**Kick-off: mecanum wheel robot car kit**

Schools and coding clubs ask us for a small car that pupils build themselves and then program to drive in any direction, sideways included. I want a mecanum wheel robot car kit, sold at 2,000 a year. Factory cost should be about 45 euros a kit, without gamepad and charger.

**What it does**
- Drives from our gamepad or a phone over Bluetooth, follows a black line 20 mm wide, and avoids obstacles. It must look over at least 150 degrees without turning the car.
- Reaches 0.65 m/s on a level floor and climbs a 5 degree ramp.
- Has programmable coloured lights front and rear, and looks like a sports car.

**Limits**
- Built, it fits a classroom tray 300 long, 250 wide and 130 mm high inside, whichever way its sensor looks.
- 1.2 kg at most, with cells.
- At least 12 mm clear under the car, for mat edges and cables.
- Pupils lean on things: it should survive a hand pressing on the middle of its top with 100 N.
- Dry indoor floors only.

**Power**
- Two loose 18650 cells (18 mm by 65 mm) in series, 7.4 V. Schools have the chargers, so the cells must come out without tools.
- 1.5 hours on a charge at an average of 8 W.
- One switch stops everything that moves. With it off, nothing may move even when a computer is plugged in.

**It must take** our gamepad's receiver: 36 by 42 by 14 mm, 16 g, plugged into an upright adapter board 48 by 22 by 1.6 mm.

**Building it**
- Beginners of twelve and up, with a screwdriver and small spanner from the box. No soldering and no glue.

Processes and suppliers are open. Tell me plainly which targets you miss.

## Design

**What the floor asks of the wheels**

I start at the ground. At the 1.2 kg limit the car weighs 11.8 N. On a 5 degree ramp that pulls back with 1.03 N, and I allow 5 % of the weight, 0.59 N, for rolling on small rollers. That makes 1.62 N, or 0.40 N a wheel.

The cost aim points to the yellow TT gear motor: 200 rpm, 0.02 N m lasting, 0.08 N m stalled. With 80 mm wheels the ramp takes 0.40 × 0.04 = 0.016 N m, within the rating. With 100 mm wheels it takes 0.020 and nothing is left. On the level an 80 mm wheel needs 0.006 N m, which slows the motor by about 7 %, so the car does 0.78 m/s. A 60 mm wheel would do 0.59 and miss the target. So the wheels are 80 mm.

Metal-geared motors with steel shafts would be stronger, but by my rough prices four of them eat half of the 45 euros. I pay for the cheap motor later, in its nylon shaft.

**Where the motors and cells go**

The motors lie lengthwise with their cans toward the ends of the car. Turned inward, the cans would reach to 17.5 mm from the middle and run into a controller board 100 mm wide. Turned outward, they leave 120 mm between the gearboxes. The axles are 142 mm apart and the wheel centres 188 mm.

Slung under the floor, a cell holder, 22 mm high with its cells, would leave 3 mm of ground clearance, with the floor's underside at 25. Inside the body, the cells could not be reached without tools. So they lie crosswise in an open holder on a rear deck. The bought holder has a protection board that cuts the lead at 2.9 V a cell or 10 A. Two 2.2 Ah cells hold 7.4 × 2.2 = 16.3 Wh, two hours at 8 W.

The ultrasonic module turns on a 9 g servo. On the roof it would reach 128.5 mm, 1.5 short of the tray's lid. On the lower bonnet at the nose it reaches 118. Its axis is upright, so on a level floor the head's weight puts no torque on the servo. Spinning up about 15 g takes some 0.001 N m, against 0.05 lasting.

**A body from flat sheet**

A moulded tub 240 mm long needs a tool of perhaps 15,000 euros, which is 7.50 on each of the first year's kits. Laser-cut acrylic needs none, and pupils can see how it goes together. Flat plates are 3 mm thick. Plates that stand are 5 mm and hold M3 nuts in T-slots, so there is no glue and no thread in acrylic. Tabs get 0.4 mm of play along the cut and 0.5 across the sheet, whose thickness strays more.

A floor, two grilles, a bonnet and a rear deck form the box. Two side rails bridge bonnet and deck and carry the roof, 10.5 mm above the decks. The Bluetooth module, which stands on the controller, tops out at 70.6 mm and needs that height, since the decks' undersides are at 66.5. A wing on two struts gives the sports car look.

The rails are the only beams between the grilles, so the hand on the roof decides them. Each rail takes 50 N. Its most stressed section is under the outer roof nuts, 32 mm from the middle, where 6 mm of height is left: 5 × 6² / 6 = 30 mm³. Resting on the grilles alone, it sees 24.2 × (115 − 32) / 30 = 67 MPa at the front, and 2 × 67 = 134 MPa if all 100 N press on one rail. Acrylic breaks at about 70, and broken acrylic cuts. So the rails are aluminium 6082-T6, which yields at about 250; they are laser-cut like the rest, and deburred. Each also has toes that hang 0.5 mm above the inner motor blocks, in case bonnet and deck bend that far. With 50 N wholly on the toes the rail sees 25 × (84.5 − 32) / 30 = 44 MPa.

**Holding a motor that carries its wheel**

Each gearbox is clamped between two aluminium blocks by two M3 × 35 screws with lock nuts. The blocks are sawn from one extrusion with a screw port along each edge, so only tapping and two cross holes remain. The screw heads face the wheel and leave 3.7 mm. Turned round, the screws' tips would reach 75.6 mm from the car's middle, past the wheel's inner face at 75.5.

With 100 N on the roof each wheel carries 27.5 N. On a skewed roller the contact wanders 10.4 mm either way along the axle, and the grilles' feet load the floor at their outer ends, 42 mm from the middle. So it sees 27.5 × (104.4 − 42) = 1,720 N mm. Over a strip 40 mm wide and 3 thick, less two 3.4 mm screw holes, that is about 34 MPa. The holes' edges can see twice that, close to acrylic's 70, so the floor isn't shown to hold.

The motor shaft surely doesn't hold. It is 5.4 mm across with flats 3.7 apart, about 10 mm³ in its weak direction. 27.5 × 39.5 / 10 gives 109 MPa, more than nylon stands. Under the car's own weight it sees about 10 MPa.

**Wheels that pupils don't have to build**

Each wheel has nine rollers at 45 degrees. At 72,000 rollers a year moulding is clearly right: a white PP core with a TPE tread moulded over it, on a bought 2 mm steel pin. Ball bearings would need 72 a car, so the cores run straight on their pins.

Two alike ABS halves, back to back, close over the pins, with a hub cap screwed on. The pin seats are open toward the other half, so the moulds need no slides. Wheels come in two hands, set so that the top rollers form an X. An acetal coupling wedges on the shaft's flats and in the wheel's hexagon, and a long centre screw draws it home. The wheels leave the factory built.

**Seeing the line without touching the mat**

Five reflex sensors stand 16 mm apart, so a 20 mm line under the row always covers at least one. They hang under the nose: 25 less 2 for spacers, 1.6 for the board and 7 for the sensors leaves 14.4 mm. They read to about 15 mm. Lower would read better, but the 12 mm clearance must hold.

**Power, stop and cables**

The four motors are limited to 1.25 A each, and the 5 V converter takes 1.6 A: 6.6 A at the peak, behind a 7 A fuse and an 8 A plug. The toggle switch works the gates of two MOSFETs in that supply. USB feeds only the logic, through its own diode, so nothing moves with the switch off.

Every cable is plugged. Ribbons have keyed plugs. Each motor lead comes soldered and is tied to the floor, which spares its solder tags. The head's spare ribbon is tied in a hank so that the head can turn. The ties are coated twist wire, closed by hand, because the tails of nylon cable ties would have to be cut off. The receiver stands on a small saddle with a bridge over it.

**Order of building**

Motors and blocks go on the floor, then line sensor, controller, receiver and the grilles with their lamp boards. Bonnet, deck and rails are joined as one body and lowered on. Servo plug, roof, head, wheels and cells follow. Taking off the roof's six screws opens the way to the controller's plugs for head, line sensor and receiver; those of the motors and lamps lie under the rails and are reached from the sides.

One screwdriver and one spanner from the box do all of it. The screwdriver has a reversible 4 mm blade, which passes the hub caps' 4.6 mm bores: cross point 1 fits the M3 screws, point 0 the smaller ones. The spanner has openings of 5.5, 4 and 3.2 mm for the M3, M2 and M1.6 nuts. The cell holder's two countersunk screws have a cross recess too, as hexagon sockets would need a key.

**Check against the brief**

- Tray: met. 269 long with the head turned to its worst angle, 225 wide, 118 high, in 300 × 250 × 130.
- Mass: about 1,090 g from the parts, against 1,200. That estimate leaves only 9 %, so a built car has to be weighed before release.
- Ground clearance: met, 14.4 mm against 12.
- Speed and ramp: 0.78 m/s and 0.016 N m on paper; to be tested, as the rolling loss is assumed. So is sideways driving on plain pins.
- Field of view: met, 180 degrees for the 150 asked. Avoiding obstacles: to be tested.
- Line following: to be tested; the sensors work 0.6 mm inside their range.
- Running time: met, two hours at 8 W where 1.5 are needed.
- Cells and receiver: met. The cells lift out by hand, and the receiver's 36 × 42 × 14 mm fit under its bridge. Gamepad, Bluetooth and lights have their boards and sockets; their working has to be tested with the software.
- No soldering and no glue for the pupils: met.
- Stop switch: met, as it cuts off motors and servo, and USB can't feed them.
- Hand on the roof: missed. The rails hold on paper, but the motor shafts don't. Floor, roof, bonnet and deck must still be worked out with their holes and notches, and made thicker or of aluminium where they fall short. For the shafts, stronger motors are the cure, and the cost aim rules them out. May the kit cost up to 22 euros more for motors with steel shafts, and couplings and mounts to suit, if their weight fits the 1.2 kg?
- Tools: met, as the box's screwdriver and spanner fit every screw and nut, and the ties need no tool. The M1.6 and M2 nuts are fiddly for beginners, though, and the twist wire's hold on the motor leads has to be tested.
- Cost: not costed, so the 45 euros are open until parts and moulds are priced, before release. TT motors, sheet parts without tools, plain roller pins and wheel moulds without slides serve it.

One more trade-off: without encoders the car drifts when it runs blind. And one hazard is unsolved: the turned head stands some 6 mm ahead of the floor's front edge, where it can be knocked. It needs a bumper, which isn't in the model yet, or a servo set further back.

The model that follows still has the TT motors with their couplings and mounts, and your answer on the motors holds up its release. The twist wire must be tested before the first kits are packed.

design.py (build123d, millimetres) builds the pieces and their assembly, and ends with product, the parts list, where each made piece names the folder of its shop programs. Its other words: bodies: what moves as one, the first standing still; joins: how the copies of a body hold; joints: a tree, each at 0 in the pose drawn; holds_by: the pair that keeps a setting, or hand, or load; rolls: how it runs on the floor; cables: drawn only; order: each copy with the way it comes from, and how far; show: about six seconds of the product at work; along: threaded on before the wire is fixed; in_place: wound, tied or threaded where it sits; yearly: how many are made in a year; spec: the ratings, loads, sizes and flows of such a product; drives: what moves each axis. Part 1 of 2:

FILE: design.py
"""Mecanum wheel robot car: laser-cut acrylic body on aluminium rails, four TT gear motors, panning ultrasonic head.

x points forward, y to the car's left, z up; the origin lies on the ground amid the wheels.
"""
import functools
import math

from build123d import *


# ---------------------------------------------------------------- levels and axes
SHEET = 3                         # plates that lie flat
UPRIGHT = 5                       # plates that stand and trap nuts
WHEEL_R = 40
AXLE_X = 71
WHEEL_Y = 94
FLOOR_Z = 25                      # undersides of floor, bonnet and deck, roof
FLOOR_TOP = FLOOR_Z + SHEET
GRILLE_H = 38.5
DECK_Z = FLOOR_TOP + GRILLE_H
DECK_TOP = DECK_Z + SHEET
ROOF_Z = 77
ROOF_TOP = ROOF_Z + SHEET
PAN_X = 97
PAN_POSE = -55
PAN_TRAVEL = 180

# ---------------------------------------------------------------- tabs and T-slots (ISO 4032 M3 nuts, screws drawn to 0.2 N m)
PLAY, SHEET_PLAY = 0.4, 0.5       # between cut edges; across a sheet, whose thickness strays more
TAB = 5
M3_HOLE, M2_HOLE = 3.4, 2.3
NUT_AF, NUT_H = 5.5, 2.4
NUT_SEAT = 2.1                    # from the plate's edge to the nut
NUT_POCKET = (NUT_AF + 0.3, NUT_H + 0.3)
T_SLOT, T_SLOT_R = (3.2, 5.5), 0.4

# ---------------------------------------------------------------- body plates
BODY_X, BODY_Y = 121, 70
CORNER = [(BODY_X, 50), (116.5, 56), (116, 61), (110, 63), (104, BODY_Y)]   # the scalloped corner of floor, bonnet and deck
CORNER_BUMP_R = 5
TAIL = [(113, 0), (113, 27.5), (BODY_X, 35.5)]
FLOOR_Y = 72                      # behind the wheels the floor is wider, so the blocks' screws stand 1.5 d from its edge
FLOOR_SIDE = [*CORNER[:-1], (102, FLOOR_Y), (74, FLOOR_Y), (53, 49)]
FLOOR_SLOT, FLOOR_SLOT_AT = (5, 16), (62, 20)      # four cable slots
RAIL_Y = 44.5
RAIL_IN, RAIL_OUT = RAIL_Y - UPRIGHT / 2, RAIL_Y + UPRIGHT / 2
RAIL_END, RAIL_FOOT, RAIL_CROWN, RAIL_BELLY = 96, 55.5, 65.5, 62
RAIL_ARCH = [(58.5, RAIL_FOOT), (45, RAIL_CROWN), (19, RAIL_CROWN), (14, RAIL_BELLY)]
RAIL_TOE, RAIL_TOE_GAP = (84, 80), 0.5             # under a hard push on the roof, the toes come down on the inner motor blocks
RAIL_SCREW_X = (70, 90)
RAIL_TAB_X = sum(RAIL_SCREW_X) / 2
DECK_EDGE, DECK_STEP, DECK_FLARE = 57.5, 62, 76
ROOF_X = 47
ROOF_EARS = {-32: 7, 0: 13, 32: 7}                 # place: width
ROOF_SLOTS, ROOF_SLOT_PITCH, ROOF_SLOT = 6, 13, (71, 3)
GRILLE_X = (115, -107.5)
GRILLE_Z = FLOOR_TOP + GRILLE_H / 2
GRILLE_SIDE = [(15, 14.75), (18.5, GRILLE_H / 2), (42, GRILLE_H / 2), (42, 15), (37, 10)]
GRILLE_SCREW_Y, GRILLE_TAB_Y = 33, 24.5
GRILLE_SLOT, GRILLE_SLOT_PITCH = (27, 3.6), 5.7
LAMP_Y, LAMP_WINDOW = 22.5, (13.5, 13)
LAMP_SCREW_Z, LAMP_HOLE = 8, 3.6
STRUT_Y = 52.5
STRUT_SCREW_X = (-75, -113)
STRUT_TAB_X, STRUT_TAB = sum(STRUT_SCREW_X) / 2, 10                          # tab
STRUT_FRONT = [(-63, DECK_TOP), (-74, 81), (-100, 81), (-112, 88.5), (-118.5, 88.5)]
STRUT_BACK = [(-124, 75), (-124, DECK_TOP)]
STRUT_SEAT = (6, -12)                              # along the wing's chord, from its screw; longer behind the nut
WING_AT, WING_TILT = (-128, 93.3), 12              # its underside at the screws
WING = [(-13.5, 92), (6.5, 61), (6.5, 52), (13, 45)]

# ---------------------------------------------------------------- drives (TT gear motor)
MOTOR_Y = 55
BOX_T, BOX_H, BOX_NOSE, BOX_BACK = 18.8, 22.5, 11.2, 26.3
BOX_HOLE_X, BOX_HOLE_PITCH, BOX_PEG_X = 20.5, 17.5, 11
NECK_END, NECK_T = 38, 17.4
CAN_D, CAN_T, CAN_END, CAP_END = 20.2, 15.2, 45.5, 50.5
HOOK_X, STRAP_T, STRAP_W = 33, 0.8, 9.5
TAG_X, TAG_Z = 48, 6.2
CAP_NOTCH, CAN_TAB = (3.4, 1.4), (1.2, 1.8, 0.6)   # the can's two tabs are bent into notches of the end cap
SHAFT_D, SHAFT_FLATS, SHAFT_OUT = 5.4, 3.7, 9
BLOCK_W, BLOCK_T, BLOCK_H = 14, 5, 24
BLOCK_PORT_X, BLOCK_PORT_D, BLOCK_PORT_GAP, BLOCK_THREAD = 4.5, 2.5, 1.3, 8.5
BLOCK_Y = (BOX_T + BLOCK_T) / 2
BLOCK_HOLES_Z = [WHEEL_R - FLOOR_TOP + k * BOX_HOLE_PITCH / 2 for k in (-1, 1)]

# ---------------------------------------------------------------- wheel (z along the axle, outward)
ROLLERS, ROLLER_ANGLE, ROLLER_CIRCLE = 9, 45, 32.5
TREAD_HALF, TREAD_END_R = 16, 5.7
FLANGE_R, FLANGE_T, NOSE_R, ROLLER_HALF = 5.1, 1.3, 2.3, 17.7
CORE_R, CORE_BORE = 3.6, 2.25
PIN_D, PIN_L, PIN_END_PLAY = 2, 40, 0.2
KNURL_D, KNURL_L = 2.2, 2                          # the pin's knurled end bites into the outer half's seat and holds its roller up
SEAT_W, SEAT_LEAD_IN = 2.1, 0.3                    # the plain end slips into the inner half's seat
TREAD_SEAM = (0.3, 0.1)                            # where the tread's mould parts
WHEEL_HALF, WHEEL_WALL, DRUM_WALL = 18.5, 2, 1.5
LUG_IN, LUG_OUT = 18, 21.5                         # the lug's faces, along the roller
PLEAT_APEX, PLEAT_VALLEY, PLEAT_CORNER = 22, (28.2, 18.4), (35.8, 4)   # apex along x; valley x, y; corner radius, angle
LOBE = [(34.2, 10), (35.8, 14.3), (32.6, 17.4)]
RIM_DRAFT, DRAFT = 3, 1
CUP_R, CUP_LIP_R = 22.3, 23.3
HEX_AF, HEX_DEPTH, HUB_R = 7, 6, 5.6
TIE_R, TIE_HOLE, TIE_PILOT = 19, 2.4, 1.75         # three screws tie halves and cap
TIE_BOSS_R, TIE_SINK = 2.1, 0.6                    # recesses locate the cap's three bosses
PEG_R, PEG_ANGLE, PEG_D = 14, 30, 3
SPRUE_R, SPRUE_ANGLE, SPRUE_D, SPRUE_DRAFT = 10, 60, 4, 2     # the sprue's stub has room in a hole of the other half
CAP_R, CAP_RING_R, CAP_TOP, CAP_WALL = 21.7, 18.7, 16, 1.6
DISH = [(3, 10.6), (CAP_RING_R, 15.2)]
CAP_HUB_R, CAP_BORE_R, CAP_HUB_TOP = 3.4, 2.3, 12.4
CAP_WINDOW = [(4.6, 3.1), (17.6, 0.9), (12.4, 9.3)]
CAP_RIB = ((3, 0.3), (15.5, -2.7))
CAP_RIM, CAP_RIM_H, CAP_RIVETS, SPOKES = 1.1, 0.7, 16, 5
CAP_SKIRT_Z = WHEEL_WALL + HEX_DEPTH + 0.4         # the windows' walls reach down to the wheel's hub
COUPLING_R, COUPLING_SOCKET, COUPLING_BORE = 4.5, 8, 2.6
COUPLING_GRIP = 0.05                               # tight on the shaft's end and in the wheel, so that the screw bears no torque
COUPLING_L = WHEEL_Y - WHEEL_WALL - (MOTOR_Y + BOX_T / 2 + SHAFT_OUT) + COUPLING_SOCKET

# ---------------------------------------------------------------- head (9 g servo, ultrasonic module), z from the bonnet's top
SERVO_L, SERVO_W, SERVO_UP, SERVO_DOWN, SERVO_AXIS = 22.8, 12.2, 6.8, 15.9, 6.1
SERVO_MID = SERVO_AXIS - SERVO_L / 2
SERVO_EARS, SERVO_EAR_T, SERVO_PITCH = 32.3, 2.5, 27.8
SERVO_COLLAR_D, SERVO_COLLAR_TOP, SERVO_LEAD_Z = 11.6, 10.8, -12
SERVO_LEAD = (1.3, 3.8, 1.4)                       # where the lead leaves the case
SPLINE_D, SPLINE_ROOT, SPLINE_TEETH, SPLINE_TOP = 4.8, 4.3, 21, 13.8
BRACKET_T, BRACKET_X, BRACKET_W, BRACKET_NECK = 2, 5.2, 49, 32
BRACKET_FOOT_Z, BRACKET_SHOULDER, BRACKET_TOP, BRACKET_BACK = 17, 25, 48.5, -4
BRACKET_HUB_D, BRACKET_HUB_Z, BRACKET_COVE = 7.4, 11.2, 1
BRACKET_WINDOW, BRACKET_WINDOW_Z, BRACKET_BOSS = (16.5, 7.5), 29.5, 2
SONAR, SONAR_Z, SONAR_HOLES = (45, 20), 36.5, (41, 16.5)
SONAR_X = BRACKET_X + BRACKET_T + BRACKET_BOSS
CAN_PITCH, SONAR_CAN_D, SONAR_CAN_L = 26, 16, 11.5

# ---------------------------------------------------------------- cells and holder (2 x 18650)
CELL_D, CELL_L, CELL_PITCH, CELL_Z = 18.4, 65, 19, 13
HOLDER, HOLDER_X, HOLDER_END, HOLDER_FLOOR = (76, 40, 21), -83.5, 2, 2.2
HOLDER_SIDE, HOLDER_CLIP = 14.5, 18
HOLDER_HOLES = [(-14, -CELL_PITCH / 2), (14, CELL_PITCH / 2)]
EYELET_R, EYELET_SINK, CONTACT_T = 1.5, 1, 0.4     # the eyelets' heads lie under the wall's face
PROTECTION = (36, 6, 0.8)                          # the holder's protection board, on its floor between the cells
STAKE_PITCH, STAKE_R = 30, 1                       # two upset pegs hold it
CELL_STOP = HOLDER[0] / 2 - HOLDER_END - 1.5       # where the plus pole bears

# ---------------------------------------------------------------- boards and connectors
PCB, PCB_HOLE, SPACER = 1.6, 3.2, 3
MAIN, MAIN_X = (56, 100), 8.5
MAIN_HOLES = [(x, y) for x in (-24, 24) for y in (-30, 30)]
MAIN_Z = FLOOR_TOP + SPACER
LAMP = (74, 24)
LAMP_HOLES = [(x, y) for x in (-GRILLE_SCREW_Y, GRILLE_SCREW_Y) for y in (-LAMP_SCREW_Z, LAMP_SCREW_Z)]
LAMP_SOCKETS = [(s * 7.5, -GRILLE_SLOT_PITCH) for s in (-1, 1)]              # their pins come out in the lowest slot
LED_PITCH = (7, 5.6)
LINE, LINE_HOLES = (24, 76), [(-7, -24), (-7, 24)]
LINE_X, LINE_SPACER = 99.5, 2
LINE_Z = FLOOR_Z - LINE_SPACER - PCB
LINE_SOCKET, LINE_WINDOW = (-7, 0), (8, 21)
LINE_EYE_X, LINE_EYE_PITCH, LINE_EYES = 5.5, 16, 5
XH = dict(pitch=2.5, ends=4.9, deep=5.75, high=7)  # JST XH header
PH = dict(pitch=2, ends=3.9, deep=4.5, high=6)     # JST PH header
RIBBON_D, HANK_AT = 1.3, (69, -2, 94)              # the head's spare ribbon is tied in a hank
HANK_BUNDLE = (3 * RIBBON_D + 0.4, 5 * RIBBON_D + 0.2)
HALF_TWIST = (0, 0.5, 0.9), (0, -0.5, 0.9)         # the way across a ribbon that runs lengthwise, a third and two thirds through its twist
LEAD_D, LEAD_TIE_AT = 1.4, (70, 31)                # each motor's lead is tied to the floor, which relieves its solder tags
LEAD_BUNDLE, LEAD_TIE_HOLE, LEAD_TIE_PITCH = (3.6, SHEET + LEAD_D), (3.2, 2.2), 5.2
SOCKET_WALL, SOCKET_FLOOR, PLUG_PROUD, PLUG_GRIP = 0.7, 1.5, 2.2, 0.04
MOTOR_SOCKETS = [(-21.5 + 9.8 * k, 46) for k in range(5)]                    # the first is a spare outlet
MAIN_LAMP_SOCKET, MAIN_SONAR_SOCKET = (21.5, -44.5), (23.5, -16)
MAIN_LINE_SOCKET, MAIN_RADIO_SOCKET, MAIN_BLE_SOCKET = (23.5, 10), (-23.5, 14), (-13, 17)
JACK_X, JACK, JACK_AXIS = -22.5, (9, 14, 11), 6.5  # DC jack 5.5 x 2.1
JACK_PIN = (JACK_X, 13.7 - MAIN[1] / 2)
BARREL_D, BARREL_L = 5.5, 9.5
SWITCH_X, SWITCH_Y, SWITCH_THROW = -5, -47.8, 22   # miniature right-angle toggle (C&K 7101 pattern); its origin lies between the frame's legs
SWITCH, SWITCH_FRAME_T, SWITCH_BUSH = (12.7, 8.9, 6.9), 0.5, (6.1, 7.1)
SWITCH_LEGS = [(s * 2.54, 0) for s in (-1, 1)]
SWITCH_TAGS = [(k * 4.7, 12.7) for k in (-1, 0, 1)]
SWITCH_TAG, SWITCH_TAG_L, SWITCH_HOLE = (1.27, 0.76), 2.8, 1.85
SWITCH_PIVOT = (0, 1 - SWITCH_FRAME_T / 2 - SWITCH_BUSH[1], SWITCH[2] / 2)
HEADER_PITCH, POST = 2.54, 0.64
MAIN_PAN_SOCKET = (21.5, -37.6)
RECEIVER, RECEIVER_X, ADAPTER = (36, 42, 14), -29.5, (48, 22)
SADDLE, SADDLE_X, SADDLE_SCREWS, SADDLE_SLOT = (29, 72), -38.5, (-46, 30.5), 2.2
BRIDGE_X, BRIDGE_W, BRIDGE_H, BRIDGE_SCREW_Y = -37, 64, 20, 26.5

BASE = (Align.CENTER, Align.CENTER, Align.MIN)
SIDES = (1, -1)


# ================================================================ sketches that several plates share
def both_sides(half):
    """A whole outline from its half on the +y side."""
    return half + [(x, -y) for x, y in reversed(half) if y]


def backward(points):
    return [(-x, y) for x, y in reversed(points)]


def round_corners(sketch, points, radius):
    fillet([v for v in sketch.vertices() if any(math.dist((abs(v.X), abs(v.Y)), (abs(x), abs(y))) < 0.01 for x, y in points)], radius)


def t_slot():
    """Slot and nut pocket in an upright; the screw enters at the origin and runs toward -y."""
    with BuildSketch(mode=Mode.PRIVATE) as slot:
        Rectangle(*T_SLOT, align=(Align.CENTER, Align.MAX))
        with Locations((0, -NUT_SEAT)):
            Rectangle(*NUT_POCKET, align=(Align.CENTER, Align.MAX))
        fillet(slot.vertices().group_by(Axis.Y)[0], T_SLOT_R)
        round_corners(slot, [(NUT_POCKET[0] / 2, NUT_SEAT + NUT_POCKET[1])], T_SLOT_R)
    return slot.sketch


def grille_seat(x):
    """Screw holes and tab holes for a grille."""
    with BuildSketch(mode=Mode.PRIVATE) as seat:
        with Locations(*[(x, s * GRILLE_SCREW_Y) for s in SIDES]):
            Circle(M3_HOLE / 2)
        with Locations(*[(x, s * GRILLE_TAB_Y) for s in SIDES]):
            Rectangle(UPRIGHT + SHEET_PLAY, TAB + PLAY)
    return seat.sketch


def rail_seat(end):
    """Screw holes and tab holes for both rails, at the front (1) or the rear (-1)."""
    with BuildSketch(mode=Mode.PRIVATE) as seat:
        with Locations(*[(end * x, s * RAIL_Y) for x in RAIL_SCREW_X for s in SIDES]):
            Circle(M3_HOLE / 2)
        with Locations(*[(end * RAIL_TAB_X, s * RAIL_Y) for s in SIDES]):
            Rectangle(TAB + PLAY, UPRIGHT + SHEET_PLAY)
    return seat.sketch


DECK_REAR = [(DECK_FLARE, BODY_Y), (DECK_STEP + PLAY, RAIL_OUT), (DECK_STEP + PLAY, RAIL_IN - PLAY), (DECK_EDGE, RAIL_IN - PLAY)]
BLOCK_SCREWS = [(e * (AXLE_X + BOX_HOLE_X) + p * BLOCK_PORT_X, s * MOTOR_Y + b * BLOCK_Y) for e in SIDES for s in SIDES for b in SIDES for p in SIDES]
HOLDER_SCREWS = [(HOLDER_X - y, x) for x, y in HOLDER_HOLES]
SERVO_SCREWS = [SERVO_MID + s * SERVO_PITCH / 2 for s in SIDES]


# ================================================================ laser-cut body
def make_floor_plate():
    with BuildPart() as plate:
        with BuildSketch() as outline:
            Polygon(*both_sides(FLOOR_SIDE + backward(TAIL + FLOOR_SIDE)), align=None)
            round_corners(outline, CORNER[2:3], CORNER_BUMP_R)
            for x in GRILLE_X:
                add(grille_seat(x), mode=Mode.SUBTRACT)
            with Locations(*BLOCK_SCREWS, *[(MAIN_X + x, y) for x, y in MAIN_HOLES], *[(LINE_X + x, y) for x, y in LINE_HOLES],
                           *[(SADDLE_SCREWS[0], s * SADDLE_SCREWS[1]) for s in SIDES]):
                Circle(M3_HOLE / 2, mode=Mode.SUBTRACT)
            with Locations(*[(BRIDGE_X, s * BRIDGE_SCREW_Y) for s in SIDES]):
                Circle(3.3, mode=Mode.SUBTRACT)    # room for the heads of the bridge's screws
            with Locations((LINE_X + LINE_SOCKET[0], 0)):
                RectangleRounded(*LINE_WINDOW, 1.5, mode=Mode.SUBTRACT)
            with GridLocations(2 * FLOOR_SLOT_AT[0], 2 * FLOOR_SLOT_AT[1], 2, 2):
                RectangleRounded(*FLOOR_SLOT, 1.5, mode=Mode.SUBTRACT)
            with GridLocations(2 * LEAD_TIE_AT[0], 2 * LEAD_TIE_AT[1], 2, 2), GridLocations(0, LEAD_TIE_PITCH, 1, 2):
                RectangleRounded(*LEAD_TIE_HOLE, 0.5, mode=Mode.SUBTRACT)
        extrude(amount=SHEET)
    return plate.part


def make_bonnet():
    with BuildPart() as plate:
        with BuildSketch() as outline:
            Polygon(*both_sides(CORNER + DECK_REAR), align=None)
            round_corners(outline, CORNER[2:3], CORNER_BUMP_R)
            add(grille_seat(GRILLE_X[0]), mode=Mode.SUBTRACT)
            add(rail_seat(1), mode=Mode.SUBTRACT)
            with Locations((PAN_X + SERVO_MID, 0)):
                Rectangle(SERVO_L + PLAY, SERVO_W + PLAY, mode=Mode.SUBTRACT)
                SlotCenterToCenter(SERVO_PITCH, M2_HOLE, mode=Mode.SUBTRACT)     # open to the window, so that no thin web is left
            with Locations((PAN_X + SERVO_AXIS, 0)):                             # the servo's lead passes here, under the ear
                RectangleRounded(2 * SERVO_LEAD[0] + 2 * PLAY, SERVO_LEAD[1] + 2 * PLAY, 0.5, mode=Mode.SUBTRACT)
        extrude(amount=SHEET)
    return plate.part


def make_battery_deck():
    with BuildPart() as plate:
        with BuildSketch() as outline:
            Polygon(*both_sides(backward(TAIL + CORNER + DECK_REAR)), align=None)
            round_corners(outline, CORNER[2:3], CORNER_BUMP_R)
            add(grille_seat(GRILLE_X[1]), mode=Mode.SUBTRACT)
            add(rail_seat(-1), mode=Mode.SUBTRACT)
            with Locations(*HOLDER_SCREWS, *[(x, s * STRUT_Y) for x in STRUT_SCREW_X for s in SIDES]):
                Circle(M3_HOLE / 2, mode=Mode.SUBTRACT)
            with Locations(*[(STRUT_TAB_X, s * STRUT_Y) for s in SIDES]):
                Rectangle(STRUT_TAB + PLAY, UPRIGHT + SHEET_PLAY, mode=Mode.SUBTRACT)
        extrude(amount=SHEET)
    return plate.part


def make_roof():
    with BuildPart() as plate:
        with BuildSketch():
            Rectangle(2 * ROOF_X, 2 * (RAIL_IN - PLAY))
            for x, width in ROOF_EARS.items():
                with Locations((x, 0)):
                    Rectangle(width, 2 * RAIL_OUT + 1)
                with Locations(*[(x, s * RAIL_Y) for s in SIDES]):
                    Circle(M3_HOLE / 2, mode=Mode.SUBTRACT)
            with GridLocations(ROOF_SLOT_PITCH, 0, ROOF_SLOTS, 1):
                SlotOverall(*ROOF_SLOT, rotation=90, mode=Mode.SUBTRACT)
        extrude(amount=SHEET)
    return plate.part


def make_side_rail():
    """Drawn flat: y is the height above the ground."""
    sole = FLOOR_TOP + BLOCK_H + RAIL_TOE_GAP
    half = [(ROOF_X, ROOF_TOP), (DECK_EDGE, DECK_TOP), (DECK_STEP, DECK_TOP), (DECK_STEP, DECK_Z), (RAIL_END, DECK_Z),
            (RAIL_END, sole), (RAIL_TOE[0], sole), (RAIL_TOE[1], RAIL_FOOT), *RAIL_ARCH]
    with BuildPart() as plate:
        with BuildSketch() as outline:
            Polygon(*(half + backward(half))[::-1], align=None)
            round_corners(outline, [(RAIL_END, sole), *RAIL_ARCH[1:3]], 2)
            with Locations(*[(s * RAIL_TAB_X, DECK_Z + SHEET / 2) for s in SIDES]):
                Rectangle(TAB, SHEET)
            for x, width in ROOF_EARS.items():
                with Locations((x, ROOF_Z + SHEET / 2)):
                    Rectangle(width + PLAY, SHEET, mode=Mode.SUBTRACT)
            with Locations(*[(x, ROOF_Z) for x in ROOF_EARS], *[(s * x, DECK_Z) for x in RAIL_SCREW_X for s in SIDES]):
                add(t_slot(), mode=Mode.SUBTRACT)
        extrude(amount=UPRIGHT)
    return plate.part


def make_grille():
    right = both_sides(GRILLE_SIDE)
    with BuildPart() as plate:
        with BuildSketch() as outline:
            Polygon(*(right + backward(right))[::-1], align=None)
            round_corners(outline, GRILLE_SIDE[2:], 1.5)
            with GridLocations(2 * GRILLE_TAB_Y, GRILLE_H + SHEET, 2, 2):
                Rectangle(TAB, SHEET)
            with PolarLocations(0, 2), Locations(*[(s * GRILLE_SCREW_Y, GRILLE_H / 2) for s in SIDES]):
                add(t_slot(), mode=Mode.SUBTRACT)
            with GridLocations(0, GRILLE_SLOT_PITCH, 1, 3):
                SlotOverall(*GRILLE_SLOT, mode=Mode.SUBTRACT)
            with GridLocations(2 * LAMP_Y, 0, 2, 1):
                RectangleRounded(*LAMP_WINDOW, 0.5, mode=Mode.SUBTRACT)
            with Locations(*LAMP_HOLES):
                Circle(LAMP_HOLE / 2, mode=Mode.SUBTRACT)
        extrude(amount=UPRIGHT)
    return plate.part


def make_wing_strut():
    """Drawn flat: y is the height above the ground."""
    tilt = math.radians(WING_TILT)
    seat = [(WING_AT[0] + u * math.cos(tilt), WING_AT[1] - u * math.sin(tilt)) for u in STRUT_SEAT]
    with BuildPart() as plate:
        with BuildSketch() as outline:
            Polygon(*STRUT_FRONT, *seat, *STRUT_BACK, align=None)
            round_corners(outline, STRUT_BACK[1:], 2)
            with Locations((STRUT_TAB_X, DECK_Z + SHEET / 2)):
                Rectangle(STRUT_TAB, SHEET)
            with Locations(Location(WING_AT, -WING_TILT), *[Location((x, DECK_TOP), 180) for x in STRUT_SCREW_X]):
                add(t_slot(), mode=Mode.SUBTRACT)
        extrude(amount=UPRIGHT)
    return plate.part


def make_wing():
    with BuildPart() as plate:
        with BuildSketch() as outline:
            Polygon(*both_sides(WING)[::-1], align=None)
            round_corners(outline, WING[:1], 0.8)
            with GridLocations(0, 2 * STRUT_Y, 1, 2):
                Circle(M3_HOLE / 2, mode=Mode.SUBTRACT)
        extrude(amount=SHEET)
    return plate.part


def make_receiver_saddle():
    with BuildPart() as plate:
        with BuildSketch():
            RectangleRounded(*SADDLE, 2)
            with Locations((RECEIVER_X + PCB / 2 - SADDLE_X, 0)):
                Rectangle(SADDLE_SLOT, ADAPTER[0] + PLAY, mode=Mode.SUBTRACT)      # takes the edge of the adapter board
            with Locations(*[(x - SADDLE_X, s * y) for x, y in (SADDLE_SCREWS, (BRIDGE_X, BRIDGE_SCREW_Y)) for s in SIDES]):
                Circle(M3_HOLE / 2, mode=Mode.SUBTRACT)
        extrude(amount=SHEET)
    return plate.part


def make_receiver_bridge():
    """It straddles the receiver and keeps it down on the saddle."""
    with BuildPart() as plate:
        with BuildSketch() as outline:
            Rectangle(BRIDGE_W, BRIDGE_H, align=(Align.CENTER, Align.MIN))
            round_corners(outline, [(BRIDGE_W / 2, BRIDGE_H)], 4)
            Rectangle(RECEIVER[1] + PLAY, RECEIVER[2], align=(Align.CENTER, Align.MIN), mode=Mode.SUBTRACT)
            with Locations(*[Location((s * BRIDGE_SCREW_Y, 0), 180) for s in SIDES]):
                add(t_slot(), mode=Mode.SUBTRACT)
        extrude(amount=UPRIGHT)
    return plate.part


# ================================================================ drives
def block_section():
    """The extrusion: a flat bar with an open screw port along each edge."""
    with BuildSketch(mode=Mode.PRIVATE) as section:
        RectangleRounded(BLOCK_W, BLOCK_T, 0.5)
        with PolarLocations(BLOCK_PORT_X, 2):
            Circle(BLOCK_PORT_D / 2, mode=Mode.SUBTRACT)
            Rectangle(BLOCK_W, BLOCK_PORT_GAP, align=(Align.MIN, Align.CENTER), mode=Mode.SUBTRACT)
    return section.sketch


def make_motor_block():
    with BuildPart() as block:
        extrude(block_section(), amount=BLOCK_H)
        with PolarLocations(BLOCK_PORT_X, 2):
            Cylinder(1.5, BLOCK_THREAD, align=BASE, mode=Mode.SUBTRACT)      # M3
        with Locations(*[(0, 0, z) for z in BLOCK_HOLES_Z]):
            Cylinder(M3_HOLE / 2, BLOCK_T, rotation=(90, 0, 0), mode=Mode.SUBTRACT)
    return block.part


def flatted(diameter, flats):
    """A round section with two flats that face along x."""
    with BuildSketch(mode=Mode.PRIVATE) as section:
        Circle(diameter / 2)
        Rectangle(flats, diameter, mode=Mode.INTERSECT)
    return section.sketch


def make_gearbox():
    """TT gear motor: the origin lies on the wheel's axis amid the gearbox; the can is at +x and the wheel at +y."""
    with BuildPart() as box:
        with Locations((-BOX_NOSE, 0, 0)):
            Box(BOX_NOSE + BOX_BACK, BOX_T, BOX_H, align=(Align.MIN, Align.CENTER, Align.CENTER))
        fillet(box.edges().filter_by(Axis.Y).group_by(Axis.X)[0], 4)
        fillet([e for k in (0, -1) for e in box.faces().sort_by(Axis.Y)[k].edges()], 0.6)
        with BuildSketch(Plane.YZ.offset(BOX_BACK)):
            add(flatted(BOX_H - 0.1, NECK_T))
            add(flatted(CAN_D, CAN_T), mode=Mode.SUBTRACT)
        extrude(amount=NECK_END - BOX_BACK)
        with Locations(*[(HOOK_X, s * (NECK_T / 2 + 1), 0) for s in SIDES]):
            Box(2.4, 2, 5)                         # hooks for the strap
        with Locations((BOX_PEG_X, -BOX_T / 2, 0)):
            Cylinder(2, 4, rotation=(90, 0, 0))    # its locating peg, which this car doesn't use
        with Locations(*[(BOX_HOLE_X, 0, s * BOX_HOLE_PITCH / 2) for s in SIDES]):
            Cylinder(1.55, BOX_T, rotation=(90, 0, 0), mode=Mode.SUBTRACT)
        Cylinder(SHAFT_D / 2 + 0.05, BOX_T, rotation=(90, 0, 0), mode=Mode.SUBTRACT)
    return box.part


def make_motor_can():
    with BuildPart() as can:
        with BuildSketch(Plane.YZ.offset(BOX_BACK)):
            add(flatted(CAN_D, CAN_T))
        extrude(amount=CAN_END - BOX_BACK)
        with BuildSketch(Plane.YZ.offset(CAN_END)):
            Circle(1)                              # the armature's shaft
        extrude(amount=CAP_END - CAN_END + 3)
        with Locations(*[(CAN_END, 0, s * (CAN_D / 2 - CAP_NOTCH[1] + CAN_TAB[2] / 2)) for s in SIDES]):
            Box(*CAN_TAB, align=(Align.MIN, Align.CENTER, Align.CENTER))
    return can.part


def make_motor_end_cap():
    with BuildPart() as cap:
        with BuildSketch(Plane.YZ.offset(CAN_END)):
            add(flatted(CAN_D, CAN_T))
        extrude(amount=CAP_END - CAN_END)
        fillet(cap.faces().sort_by(Axis.X)[-1].edges(), 1.5)
        with BuildSketch(Plane.YZ.offset(CAP_END)):
            add(flatted(9.8, 8.6))
        extrude(amount=2)
        with Locations(*[(TAG_X, -CAN_T / 2, s * TAG_Z) for s in SIDES]):
            Box(1.6, 3, 0.6)                       # solder tags
        with Locations(*[(CAP_END, 0, s * CAN_D / 2) for s in SIDES]):
            Box(2 * (CAP_END - CAN_END), CAP_NOTCH[0], 2 * CAP_NOTCH[1], mode=Mode.SUBTRACT)
        Cylinder(1, 3 * CAP_END, rotation=(0, 90, 0), mode=Mode.SUBTRACT)
    return cap.part


def make_motor_strap():
    with BuildPart() as strap:
        with BuildSketch() as bow:
            with Locations((NECK_END, 0)):
                Rectangle(CAP_END + STRAP_T - NECK_END, CAN_T + 2 * STRAP_T, align=(Align.MIN, Align.CENTER))
            fillet(bow.vertices().group_by(Axis.X)[-1], 1.5)
            Rectangle(2 * CAP_END, CAN_T, mode=Mode.SUBTRACT)
        extrude(amount=STRAP_W / 2, both=True)
        with BuildSketch(Plane.YZ.offset(CAP_END)):
            add(flatted(17, CAN_T))
        extrude(amount=STRAP_T)
        with BuildSketch(Plane.YZ.offset(CAP_END)):
            Circle(5.1)
        extrude(amount=STRAP_T, mode=Mode.SUBTRACT)
        for s in SIDES:                            # buckles that catch the hooks
            with Locations((HOOK_X + 1.4, s * (NECK_T + STRAP_T) / 2, 0)):
                Box(8.8, STRAP_T, 12)
                Box(5.2, STRAP_T, 6, mode=Mode.SUBTRACT)
            with Locations((NECK_END + STRAP_T / 2, s * ((NECK_T + CAN_T) / 4 + STRAP_T / 2), 0)):
                Box(STRAP_T, (NECK_T - CAN_T) / 2 + STRAP_T, STRAP_W)
    return strap.part


def make_motor_shaft():
    """Along z, from the middle of the gearbox."""
    with BuildPart() as shaft:
        Cylinder(SHAFT_D / 2, BOX_T + 2 * SHAFT_OUT)
        with Locations(*[(s * (SHAFT_FLATS + SHAFT_D) / 2, 0, t * (BOX_T / 2 + SHAFT_OUT)) for s in SIDES for t in SIDES]):
            Box(SHAFT_D, SHAFT_D, 2 * SHAFT_OUT - 1, mode=Mode.SUBTRACT)
        with Locations((0, 0, BOX_T / 2 + SHAFT_OUT)):
            Hole(TIE_PILOT / 2, SHAFT_OUT)
    return shaft.part


def make_coupling():
    """Its tapered socket is pushed by hand on the TT motor's shaft, 5.4 with flats 3.7 apart; its hexagon wedges in the wheel's, which tapers alike."""
    shank = COUPLING_L - HEX_DEPTH - 0.5
    mouth_play = 2 * COUPLING_SOCKET * math.tan(math.radians(DRAFT / 2)) - COUPLING_GRIP
    with BuildPart() as coupling:
        Cone(COUPLING_R, COUPLING_R - shank * math.tan(math.radians(DRAFT)), shank, align=BASE)
        with BuildSketch(Plane.XY.offset(shank)):
            RegularPolygon((HEX_AF + COUPLING_GRIP) / 2, 6, major_radius=False)
        extrude(amount=COUPLING_L - shank, taper=DRAFT / 2)
        chamfer(coupling.faces().sort_by(Axis.Z)[-1].edges(), 0.4)
        extrude(flatted(SHAFT_D + mouth_play, SHAFT_FLATS + mouth_play), amount=COUPLING_SOCKET, taper=DRAFT / 2, mode=Mode.SUBTRACT)
        chamfer(coupling.faces().sort_by(Axis.Z)[0].inner_wires()[0].edges(), 0.4)
        with Locations((0, 0, COUPLING_SOCKET)):
            Cone(COUPLING_BORE / 2, COUPLING_BORE / 2 + 0.2, COUPLING_L - COUPLING_SOCKET, align=BASE, mode=Mode.SUBTRACT)
    return coupling.part


# ================================================================ wheel
def roller_place(k, hand=1):
    """The middle of roller k in the wheel; z runs along the roller toward the outer half."""
    return Rot(0, 0, k * 360 / ROLLERS) * Pos(ROLLER_CIRCLE, 0, 0) * Rot(-hand * ROLLER_ANGLE, 0, 0)


def polar(radius, angle):
    return radius * math.cos(math.radians(angle)), radius * math.sin(math.radians(angle))


def pleat(lug, sink):
    """The V between a lug's face, so far along the roller, and the steep facet that rises from it again."""
    slope = math.radians(ROLLER_ANGLE)
    height = lambda y: (LUG_OUT - y * math.sin(slope)) / math.cos(slope)
    apex = Vector(PLEAT_APEX, (LUG_OUT - WHEEL_HALF * math.cos(slope)) / math.sin(slope), WHEEL_HALF)
    valley = Vector(*PLEAT_VALLEY, height(PLEAT_VALLEY[1]))
    corner = Vector(*polar(PLEAT_CORNER[0], PLEAT_CORNER[1] + 360 / ROLLERS), WHEEL_HALF)
    with BuildPart(mode=Mode.PRIVATE) as wedge:
        Box(WHEEL_R, WHEEL_R, WHEEL_HALF + (-1 if sink else 1), align=Align.MIN)
        split(bisect_by=Plane(roller_place(0)).offset(lug))
        split(bisect_by=Plane(apex, z_dir=(valley - apex).cross(corner - apex)).offset(-sink))
    return wedge.part


@functools.cache
def wheel_rim():
    """The lobed outline with its draft, from the outer face down to the wheel's middle."""
    with BuildPart(mode=Mode.PRIVATE) as rim:
        with BuildSketch(Plane.XY.offset(WHEEL_HALF)):
            with BuildLine():
                for k in range(ROLLERS):
                    turned = lambda p: Vector(p).rotate(Axis.Z, k * 360 / ROLLERS)
                    Line(turned(polar(*PLEAT_CORNER)), turned(LOBE[0]))
                    ThreePointArc(*map(turned, LOBE))
                    Polyline(turned(LOBE[2]), turned(PLEAT_VALLEY), turned(polar(PLEAT_CORNER[0], PLEAT_CORNER[1] + 360 / ROLLERS)))
            make_face()
        extrude(amount=-WHEEL_HALF, taper=-RIM_DRAFT)
    return rim.part


def pin_seat():
    """A U, open toward the other half, so the mould needs no slides; it grips the knurl, and its mouth flares."""
    flank, mouth, tip = SEAT_W / 2, SEAT_W / 2 + SEAT_LEAD_IN, PIN_L / 2 + PIN_END_PLAY
    seat = [(roller_place(0) * Pos(0, n, s)).position for n, s in ((-2 * flank, LUG_IN - 1), (-2 * flank, tip), (flank, tip))]
    half = [(mouth + 0.1, 0), (mouth + 0.1, LUG_IN - 0.1), (flank, LUG_IN + SEAT_LEAD_IN), (flank, LUG_OUT)]
    across = Plane(roller_place(0) * Rot(90, 0, 0))
    with BuildPart(mode=Mode.PRIVATE) as pocket:
        with BuildSketch(across):
            Polygon(*half, *backward(half), align=None)
        extrude(amount=-WHEEL_HALF)
        with BuildSketch(across):
            Polygon((0, 0), *half, (0, LUG_OUT), align=None)
        revolve(axis=Axis(across.origin, across.y_dir), revolution_arc=-180)
        with BuildSketch(Plane.YZ.offset(ROLLER_CIRCLE)):
            Polygon(*[(p.Y, p.Z) for p in seat], (seat[2].Y + 2 * SEAT_LEAD_IN, WHEEL_HALF / 2), (seat[0].Y, WHEEL_HALF / 2), align=None)
        extrude(amount=2 * mouth, both=True, mode=Mode.INTERSECT)
    return pocket.part


@functools.cache
def wheel_blank():
    """All that lies outward of the inner surface of a right-hand half, less the seats of the pins."""
    drum = CUP_R + DRUM_WALL
    with BuildPart(mode=Mode.PRIVATE) as blank:
        with Locations((0, 0, WHEEL_HALF - WHEEL_WALL)):
            Box(3 * WHEEL_R, 3 * WHEEL_R, WHEEL_WALL + 1, align=BASE)
        Cone(drum - WHEEL_HALF * math.tan(math.radians(DRAFT)), drum, WHEEL_HALF, align=BASE)
        with PolarLocations(0, ROLLERS):
            add(pleat(LUG_IN, WHEEL_WALL))
        with PolarLocations(0, ROLLERS):
            add(pin_seat(), mode=Mode.SUBTRACT)
    return blank.part


def sprue(length):
    """It widens toward the back of the wheel's web."""
    with BuildPart(mode=Mode.PRIVATE) as cone:
        with BuildSketch(), Locations(polar(SPRUE_R, SPRUE_ANGLE)):
            Circle(SPRUE_D / 2)
        extrude(amount=-length, taper=SPRUE_DRAFT)
    return cone.part


@functools.cache
def make_wheel_half_right():
    """Two of these, back to back, make a right-hand wheel."""
    lean, hub_top = math.tan(math.radians(DRAFT)), WHEEL_WALL + HEX_DEPTH
    with BuildPart() as half:
        add(wheel_rim())
        add(wheel_blank(), mode=Mode.INTERSECT)
        with PolarLocations(0, ROLLERS):
            add(pleat(LUG_OUT, 0), mode=Mode.SUBTRACT)
        with BuildSketch(Plane.XZ) as cup:
            Polygon((HUB_R, WHEEL_WALL), (CUP_R - (CAP_TOP - WHEEL_WALL) * lean, WHEEL_WALL), (CUP_R, CAP_TOP), (CUP_LIP_R, WHEEL_HALF),
                    (0, WHEEL_HALF), (0, hub_top), (HUB_R - HEX_DEPTH * lean, hub_top), align=None)
            fillet(cup.vertices().group_by(Axis.Y)[0], 0.5)
        revolve(axis=Axis.Z, mode=Mode.SUBTRACT)
        with BuildSketch(Plane.XY.offset(hub_top)):
            RegularPolygon(HEX_AF / 2, 6, major_radius=False)
        extrude(amount=-HEX_DEPTH, taper=DRAFT / 2, mode=Mode.SUBTRACT)
        with Locations((0, 0), *[polar(TIE_R, a) for a in (0, 120, 240)]):
            Cylinder(TIE_HOLE / 2, WHEEL_WALL, align=BASE, mode=Mode.SUBTRACT)
        with Locations((0, 0, WHEEL_WALL - TIE_SINK)), PolarLocations(TIE_R, 3):
            Cone(TIE_BOSS_R + 0.1, TIE_BOSS_R + 0.4, TIE_SINK, align=BASE, mode=Mode.SUBTRACT)
        with PolarLocations(PEG_R, 3, -PEG_ANGLE):
            Cylinder(PEG_D / 2 + 0.1, WHEEL_WALL, align=BASE, mode=Mode.SUBTRACT)
        with PolarLocations(PEG_R, 3, PEG_ANGLE):  # pegs enter the holes of the other half
            Cylinder(PEG_D / 2, WHEEL_WALL, align=(Align.CENTER, Align.CENTER, Align.MAX))
        chamfer(half.edges().group_by(Axis.Z)[0], 0.3)
        add(sprue(WHEEL_WALL))
        with Locations(polar(SPRUE_R, -SPRUE_ANGLE)):
            Cylinder(SPRUE_D / 2 + 0.4, WHEEL_WALL, align=BASE, mode=Mode.SUBTRACT)
    return half.part


def make_wheel_half_left():
    with BuildPart() as half:
        add(make_wheel_half_right())
        mirror(about=Plane.XZ, mode=Mode.REPLACE)
    return half.part


def dish(low, high):
    """A layer of the cap's cone, between two heights above its face."""
    with BuildPart(mode=Mode.PRIVATE) as layer:
        with BuildSketch(Plane.XZ):
            Polygon(*[(r, z + low) for r, z in DISH], *[(r, z + high) for r, z in DISH[::-1]], align=None)
        revolve(axis=Axis.Z)
    return layer.part


CAP_BACK = [(CAP_BORE_R, DISH[0][1] - CAP_WALL), *[(r, z - CAP_WALL) for r, z in DISH], (CAP_R, DISH[1][1] - CAP_WALL)]


def cap_window(grow=0):
    with BuildSketch(mode=Mode.PRIVATE) as window:
        Polygon(*CAP_WINDOW, align=None)
        fillet(window.vertices(), 0.6)
        if grow:
            offset(amount=grow)
    return window.sketch


def cap_openings(grow=0.1, taper=DRAFT):
    """A drafted prism at each window, from the foot of its wall outward."""
    with BuildPart(mode=Mode.PRIVATE) as prisms:
        with BuildSketch(Plane.XY.offset(CAP_SKIRT_Z)), PolarLocations(0, SPOKES):
            add(cap_window(grow))
        extrude(amount=CAP_TOP + 1 - CAP_SKIRT_Z, taper=taper)
    return prisms.part


@functools.cache
def make_hub_cap_right():
    with BuildPart() as ribs:
        with BuildSketch(Plane.XY.offset(CAP_BACK[0][1])):
            with PolarLocations(0, SPOKES):
                add(cap_window(CAP_RIM))
                SlotArc(Edge.make_line(*CAP_RIB), CAP_RIM)
        extrude(amount=CAP_TOP)
        add(dish(-0.5, CAP_RIM_H), mode=Mode.INTERSECT)
    with BuildPart() as skirts:
        add(cap_openings(CAP_RIM + 0.05, -DRAFT))
        with Locations((*polar(TIE_R - 2, 240), CAP_SKIRT_Z)):
            Cone(1.9, 2.1, CAP_TOP - CAP_SKIRT_Z, align=BASE)                # joins the nearest screw boss to its window's wall
        add(dish(-CAP_TOP, -1), mode=Mode.INTERSECT)
    with BuildPart() as cap:
        with BuildSketch(Plane.XZ) as section:
            Polygon(*CAP_BACK, (CAP_R - 0.05, CAP_TOP), (CAP_RING_R + 0.2, CAP_TOP), DISH[1], (CAP_HUB_R, DISH[0][1]),
                    (CAP_HUB_R - 0.1, CAP_HUB_TOP), (CAP_BORE_R + 0.05, CAP_HUB_TOP), align=None)
            fillet(section.vertices().group_by(Axis.Y)[-1].sort_by(Axis.X)[-1], 0.4)
        revolve(axis=Axis.Z)
        add(ribs.part)
        add(skirts.part)
        add(cap_openings(), mode=Mode.SUBTRACT)
        with Locations((0, 0, CAP_TOP)), PolarLocations((CAP_R + CAP_RING_R) / 2, CAP_RIVETS):
            Cone(0.7, 0.35, 0.45, align=BASE)      # dummy rivets
        foot = WHEEL_WALL - TIE_SINK
        with Locations((0, 0, foot)), PolarLocations(TIE_R, 3):
            Cone(TIE_BOSS_R, TIE_BOSS_R + 0.2, CAP_BACK[-1][1] - foot + 0.5, align=BASE)
            Cone(TIE_PILOT / 2, TIE_PILOT / 2 - 0.1, CAP_BACK[-1][1] - foot - 1, align=BASE, mode=Mode.SUBTRACT)
    return cap.part


def make_hub_cap_left():
    with BuildPart() as cap:
        add(make_hub_cap_right())
        mirror(about=Plane.XZ, mode=Mode.REPLACE)
    return cap.part


def make_roller_core():
    flange = TREAD_HALF + FLANGE_T
    with BuildPart() as core:
        with BuildSketch(Plane.XZ) as section:
            Polygon(*both_sides([(CORE_R, TREAD_HALF), (FLANGE_R, TREAD_HALF), (FLANGE_R, flange), (NOSE_R, flange + 0.1), (NOSE_R, ROLLER_HALF),
                                 (CORE_BORE / 2, ROLLER_HALF)]), align=None)
            round_corners(section, [(FLANGE_R, flange)], 0.8)
        revolve(axis=Axis.Z)
    return core.part


def make_roller_tread():
    """Its crown follows the wheel's circle."""
    with BuildPart() as tread:
        with BuildSketch(Plane.XZ):
            with BuildLine():
                ThreePointArc((TREAD_END_R, -TREAD_HALF), (WHEEL_R - ROLLER_CIRCLE, 0), (TREAD_END_R, TREAD_HALF))
                Polyline((TREAD_END_R, TREAD_HALF), (CORE_R, TREAD_HALF), (CORE_R, -TREAD_HALF), (TREAD_END_R, -TREAD_HALF))
            make_face()
            crown, (width, depth) = WHEEL_R - ROLLER_CIRCLE, TREAD_SEAM
            Polygon((crown - depth, 0), (crown + depth, -width), (crown + depth, width), align=None, mode=Mode.SUBTRACT)
        revolve(axis=Axis.Z)
    return tread.part


def make_roller_pin():
    """A toy axle, knurled at its top end."""
    with BuildPart() as pin:
        Cylinder(PIN_D / 2, PIN_L, align=BASE)
        with Locations((0, 0, PIN_L - KNURL_L)):
            Cylinder(KNURL_D / 2, KNURL_L, align=BASE)
        chamfer(pin.edges().group_by(Axis.Z)[0], 0.3)
        chamfer(pin.edges().group_by(Axis.Z)[-1], 0.2)
    return pin.part


# ================================================================ head
def spline(play=0):
    """The 21-tooth spline of a 9 g servo."""
    with BuildSketch(mode=Mode.PRIVATE) as teeth:
        Polygon(*[polar((SPLINE_ROOT if k % 2 else SPLINE_D) / 2 + play, k * 180 / SPLINE_TEETH) for k in range(2 * SPLINE_TEETH)], align=None)
    return teeth.sketch

def make_servo_case():
    with BuildPart() as case:
        with BuildSketch(Plane.XY.offset(-SERVO_DOWN)), Locations((SERVO_MID, 0)):
            RectangleRounded(SERVO_L, SERVO_W, 0.6)
        extrude(amount=SERVO_UP + SERVO_DOWN)
        with BuildSketch():
            with Locations((SERVO_MID, 0)):
                RectangleRounded(SERVO_EARS, SERVO_W, 1)
            with Locations(*[(x, 0) for x in SERVO_SCREWS]):
                Circle(1.1, mode=Mode.SUBTRACT)
            with Locations((SERVO_MID, 0)), GridLocations(SERVO_EARS, 0, 2, 1):
                Rectangle(SERVO_EARS - SERVO_PITCH, 1, mode=Mode.SUBTRACT)   # each ear is slit to its end
        extrude(amount=SERVO_EAR_T)
        with Locations((SERVO_AXIS, 0, SERVO_LEAD_Z)):
            Box(*SERVO_LEAD, align=(Align.MIN, Align.CENTER, Align.CENTER))
        with Locations((SERVO_AXIS - SERVO_L + 4.5, 0, SERVO_UP)):
            Hole(1.2, 0.4)                         # over the motor's pinion
        with BuildSketch(Plane.XY.offset(SERVO_UP)):
            Circle(SERVO_COLLAR_D / 2)
            with Locations((-6.6, 0)):
                Circle(2.8)                        # cover of the last idler
        extrude(amount=SERVO_COLLAR_TOP - SERVO_UP)
        with Locations((0, 0, SERVO_COLLAR_TOP)):
            Hole(SPLINE_D / 2 + 0.05, SERVO_COLLAR_TOP - SERVO_UP)
    return case.part


def make_servo_output():
    with BuildPart() as output:
        with Locations((0, 0, SERVO_UP)):
            Cylinder(SPLINE_D / 2, SERVO_COLLAR_TOP - SERVO_UP, align=BASE)
        with BuildSketch(Plane.XY.offset(SERVO_COLLAR_TOP)):
            add(spline())
        extrude(amount=SPLINE_TOP - SERVO_COLLAR_TOP)
        with Locations((0, 0, SPLINE_TOP)):
            Hole(TIE_PILOT / 2, 5.5)
    return output.part


SONAR_SCREWS = [(s * SONAR_HOLES[0] / 2, SONAR_Z + t * SONAR_HOLES[1] / 2) for s in SIDES for t in SIDES]
BRACKET_FRONT = BRACKET_X + BRACKET_T
BRACKET_FOOT_TOP = BRACKET_FOOT_Z + BRACKET_T


def bracket_outline():
    """The upright, seen from ahead."""
    with BuildSketch(mode=Mode.PRIVATE) as outline:
        half = [(BRACKET_NECK / 2, BRACKET_FOOT_Z), (BRACKET_NECK / 2, BRACKET_SHOULDER), (BRACKET_W / 2, BRACKET_SHOULDER), (BRACKET_W / 2, BRACKET_TOP)]
        Polygon(*half, *backward(half), align=None)
        round_corners(outline, half[1:], 1.5)
    return outline.sketch


def make_sensor_bracket():
    with BuildPart() as bracket:
        with BuildSketch(Plane.YZ.offset(BRACKET_X)):
            add(bracket_outline())
            with Locations((0, BRACKET_WINDOW_Z)):
                RectangleRounded(*BRACKET_WINDOW, 1, mode=Mode.SUBTRACT)
        extrude(amount=BRACKET_T)
        with BuildSketch(Plane.YZ.offset(BRACKET_X)), Locations((0, BRACKET_FOOT_Z + BRACKET_T / 2)):
            Rectangle(BRACKET_NECK, BRACKET_T)
        extrude(amount=BRACKET_BACK - BRACKET_X, taper=DRAFT / 2)
        fillet(bracket.edges().group_by(Axis.X)[0].sort_by(SortBy.LENGTH)[:2], 3)
        fillet(bracket.edges().sort_by_distance((BRACKET_X, 0, BRACKET_FOOT_TOP))[0], BRACKET_COVE)
        with Locations(*[Location((BRACKET_FRONT, y, z), (0, 90, 0)) for y, z in SONAR_SCREWS]):
            Cone(1.9, 1.8, BRACKET_BOSS, align=BASE)
            Cylinder(0.9, 2 * BRACKET_T, mode=Mode.SUBTRACT)
        with Locations((0, 0, BRACKET_HUB_Z)):
            Cylinder(BRACKET_HUB_D / 2, BRACKET_FOOT_Z + 0.5 - BRACKET_HUB_Z, align=BASE)
        with BuildSketch(Plane.XY.offset(BRACKET_HUB_Z)):
            add(spline(0.03))
        extrude(amount=SPLINE_TOP - BRACKET_HUB_Z, mode=Mode.SUBTRACT)
        Cylinder(TIE_HOLE / 2, BRACKET_FOOT_TOP, align=BASE, mode=Mode.SUBTRACT)
    return bracket.part


def make_sonar_board():
    """RGB ultrasonic module; it faces +z."""
    with BuildPart() as board:
        with BuildSketch():
            Rectangle(*SONAR)
            with GridLocations(*SONAR_HOLES, 2, 2):
                Circle(0.9, mode=Mode.SUBTRACT)
        extrude(amount=PCB)
        with Locations((0, 4), (-13.5, 0), (13.5, 0)):
            Box(9, 5, 1.5, align=(Align.CENTER, Align.CENTER, Align.MAX))    # its chips
    return board.part


def make_sonar_pin():
    """A soldered pin of the module's socket, on the board's face."""
    with BuildPart() as pin:
        Cone(0.9, 0.4, 0.8, align=BASE)
        Box(POST, POST, 1.3, align=BASE)
    return pin.part


def make_sonar_can():
    with BuildPart() as can:
        Cylinder(SONAR_CAN_D / 2, SONAR_CAN_L, align=BASE)
        fillet(can.edges().group_by(Axis.Z)[-1], 0.5)
        Cylinder(SONAR_CAN_D / 2 + 0.4, 0.8, align=BASE)
        with Locations((0, 0, SONAR_CAN_L)):
            Hole(SONAR_CAN_D / 2 - 1.3, 1.5)
    return can.part


def make_sonar_mesh():
    with BuildPart() as mesh:
        Cylinder(SONAR_CAN_D / 2 - 1.3, 0.5, align=BASE)
    return mesh.part


# ================================================================ cells
CELL_LINES = [(s, s * CELL_PITCH / 2) for s in SIDES]                        # the way each plus pole points, and its line


def make_cell_holder():
    """Open holder for two 18650 cells, which lie along x."""
    length, width, height = HOLDER
    with BuildPart() as tray:
        Box(length, width, height, align=BASE)
        fillet(tray.edges().filter_by(Axis.X).group_by(Axis.Z)[-1], 3)
        fillet([e for k in (0, -1) for e in tray.faces().sort_by(Axis.X)[k].edges() if e.center().Z > 1], 0.8)
        inside = length - 2 * HOLDER_END
        with BuildSketch(Plane.XZ):                # the side walls keep two clips each
            half = [(9, HOLDER_SIDE), (11, HOLDER_CLIP), (29, HOLDER_CLIP), (30.5, HOLDER_SIDE), (inside / 2, HOLDER_SIDE), (inside / 2, height)]
            Polygon(*half, *backward(half), align=None)
        extrude(amount=width, both=True, mode=Mode.SUBTRACT)
        with BuildSketch(Plane.YZ):
            with Locations(*[(y, CELL_Z) for _, y in CELL_LINES]):
                Circle(CELL_D / 2)
            with Locations((0, CELL_Z - 3)):
                Rectangle(CELL_PITCH + CELL_D - 0.8, height, align=(Align.CENTER, Align.MIN))
        extrude(amount=inside / 2, both=True, mode=Mode.SUBTRACT)
        with Locations((0, 0, HOLDER_FLOOR)):
            Box(44, CELL_PITCH + CELL_D, CELL_Z - HOLDER_FLOOR, align=BASE, mode=Mode.SUBTRACT)
        with Locations(*[(x, y, HOLDER_FLOOR) for x, y in HOLDER_HOLES]):
            CounterSinkHole(1.6, 3.15, HOLDER_FLOOR, 90)
        with Locations((0, 0, HOLDER_FLOOR)), GridLocations(STAKE_PITCH, 0, 2, 1):
            Cylinder(STAKE_R, PROTECTION[2], align=BASE)
            with Locations((0, 0, PROTECTION[2])):
                Cylinder(STAKE_R + 0.6, 0.6, align=BASE)
        for end in SIDES:
            with Locations(*[Location((end * length / 2, y, CELL_Z), (0, 90, 0)) for _, y in CELL_LINES]):
                Cylinder(4, 2 * EYELET_SINK, mode=Mode.SUBTRACT)
                Cylinder(EYELET_R, 2 * HOLDER_END, mode=Mode.SUBTRACT)
            with Locations((end * length / 2, 0, CELL_Z - 4)):
                Box(1, 1, 8, mode=Mode.SUBTRACT)
    return tray.part


def make_holder_eyelet():
    """Rivets a contact to the holder's end wall; a cell's plus pole bears on its inner head."""
    with BuildPart() as eyelet:
        Cylinder(2.1, 0.7, align=BASE)
        fillet(eyelet.edges().group_by(Axis.Z)[-1], 0.4)
        grip = HOLDER_END - EYELET_SINK + CONTACT_T
        with Locations((0, 0, CELL_STOP + EYELET_SINK - HOLDER[0] / 2)):
            Cylinder(EYELET_R, HOLDER[0] / 2 - EYELET_SINK - CELL_STOP, align=BASE)
            Cylinder(2.5, HOLDER[0] / 2 - EYELET_SINK - CELL_STOP - grip, align=BASE)
        Cylinder(1.1, 4 * HOLDER_END, mode=Mode.SUBTRACT)
    return eyelet.part


def make_holder_contact():
    with BuildPart() as contact:
        Cylinder(5, CONTACT_T, align=BASE)
        Hole(EYELET_R)
    return contact.part


def make_holder_spring():
    # A conical coil, drawn as its envelope and 0.3 into the cell that it presses on
    length = HOLDER[0] / 2 - HOLDER_END + CELL_STOP - CELL_L + 0.3
    with BuildPart() as spring:
        Cone(5, 3, length, align=BASE)
        with Locations((0, 0, CONTACT_T)):
            Cone(4.3, 2.3, length, align=BASE, mode=Mode.SUBTRACT)
        Hole(EYELET_R)
    return spring.part


def make_holder_link():
    """One cell's spring and the other's plus contact in one: it sets the cells in series, and the contact's eyelet holds both."""
    with BuildPart() as link:
        add(make_holder_spring())
        with Locations((0, CELL_PITCH)):
            add(make_holder_contact())
        with Locations((0, CELL_PITCH / 2)):
            Box(2, CELL_PITCH / 2, CONTACT_T, align=BASE)
    return link.part


def make_holder_protection():
    """Wired to both end contacts and to the link between the cells; the lead starts from it."""
    with BuildPart() as board:
        Box(*PROTECTION, align=BASE)
        with GridLocations(STAKE_PITCH, 0, 2, 1):
            Hole(STAKE_R)
        with Locations((0, 0, PROTECTION[2])), GridLocations(8, 0, 3, 1):
            Box(4.4, 3, 1.1, align=BASE)           # the monitor and two MOSFETs
    return board.part


def make_cell():
    with BuildPart() as cell:
        Cylinder(CELL_D / 2, CELL_L - 1.2, align=BASE)
        fillet(cell.edges().filter_by(GeomType.CIRCLE), 0.5)
        Cylinder(3.3, CELL_L, align=BASE)
    return cell.part


# ================================================================ boards and what plugs into them
def board_outline(size, holes):
    with BuildSketch(mode=Mode.PRIVATE) as outline:
        RectangleRounded(*size, 2)
        with Locations(*holes):
            Circle(PCB_HOLE / 2, mode=Mode.SUBTRACT)
    return outline.sketch


def make_main_board():
    with BuildPart() as board:
        with BuildSketch():
            add(board_outline(MAIN, MAIN_HOLES))
            with Locations(JACK_PIN), Locations((0, 0), (0, -6), Location((4.7, -3), 90)):
                SlotOverall(3, 1, mode=Mode.SUBTRACT)                        # the jack's tags
            with Locations((SWITCH_X, SWITCH_Y)), Locations(*SWITCH_LEGS, *SWITCH_TAGS):
                Circle(SWITCH_HOLE / 2, mode=Mode.SUBTRACT)
        extrude(amount=PCB)
    return board.part


def make_lamp_board():
    with BuildPart() as board:
        extrude(board_outline(LAMP, LAMP_HOLES), amount=PCB)
    return board.part


def make_line_board():
    with BuildPart() as board:
        with BuildSketch():
            add(board_outline(LINE, LINE_HOLES))
            with Locations((LINE_EYE_X, 0)), GridLocations(0, LINE_EYE_PITCH, 1, LINE_EYES), GridLocations(0, 3.8, 1, 2):
                Circle(1.25, mode=Mode.SUBTRACT)   # the clips of the TCRT5000 sensors
        extrude(amount=PCB)
    return board.part


def make_socket(ways, pitch, ends, deep, high):
    """A shrouded JST header; the slot in its wall keys the plug."""
    length = (ways - 1) * pitch + ends
    with BuildPart() as socket:
        Box(length, deep, high, align=BASE)
        with Locations((0, 0, SOCKET_FLOOR)):
            Box(length - 2 * SOCKET_WALL, deep - 2 * SOCKET_WALL, high, align=BASE, mode=Mode.SUBTRACT)
        with Locations((0, deep / 2, high / 2)):
            Box(length - 4.4, deep, high, align=BASE, mode=Mode.SUBTRACT)
    return socket.part


def make_plug(ways, pitch, ends, deep, high):
    length = (ways - 1) * pitch + ends
    with BuildPart() as plug:
        with Locations((0, 0, SOCKET_FLOOR)):
            Box(length - 2 * SOCKET_WALL + PLUG_GRIP, deep - 2 * SOCKET_WALL, high + PLUG_PROUD - SOCKET_FLOOR, align=BASE)
        with Locations((0, 0, high + PLUG_PROUD - 1)):
            Box(length, deep - 2 * SOCKET_WALL, 1, align=BASE)               # grip
        with Locations((0, (deep - SOCKET_WALL) / 2, high / 2 + 0.2)):
            Box(length - 4.6, SOCKET_WALL, high / 2, align=BASE)             # key
    return plug.part


def make_power_jack():
    """DC jack 5.5 x 2.1; its mouth is at y = 0 and faces -y."""
    with BuildPart() as jack:
        Box(*JACK, align=(Align.CENTER, Align.MIN, Align.MIN))
        fillet(jack.edges().filter_by(Axis.Y).group_by(Axis.Z)[-1], 4)
        Box(JACK[0], 3.5, JACK[2], align=(Align.CENTER, Align.MIN, Align.MIN))
        with Locations((0, 0, JACK_AXIS)):
            Cylinder(BARREL_D / 2, 2 * BARREL_L, rotation=(90, 0, 0), mode=Mode.SUBTRACT)
    return jack.part


POWER_PLUG = [(4.5, 0), (4.8, 4), (4.3, 19), (3.4, 20), (2.8, 29)]           # radius and length of the moulded grip
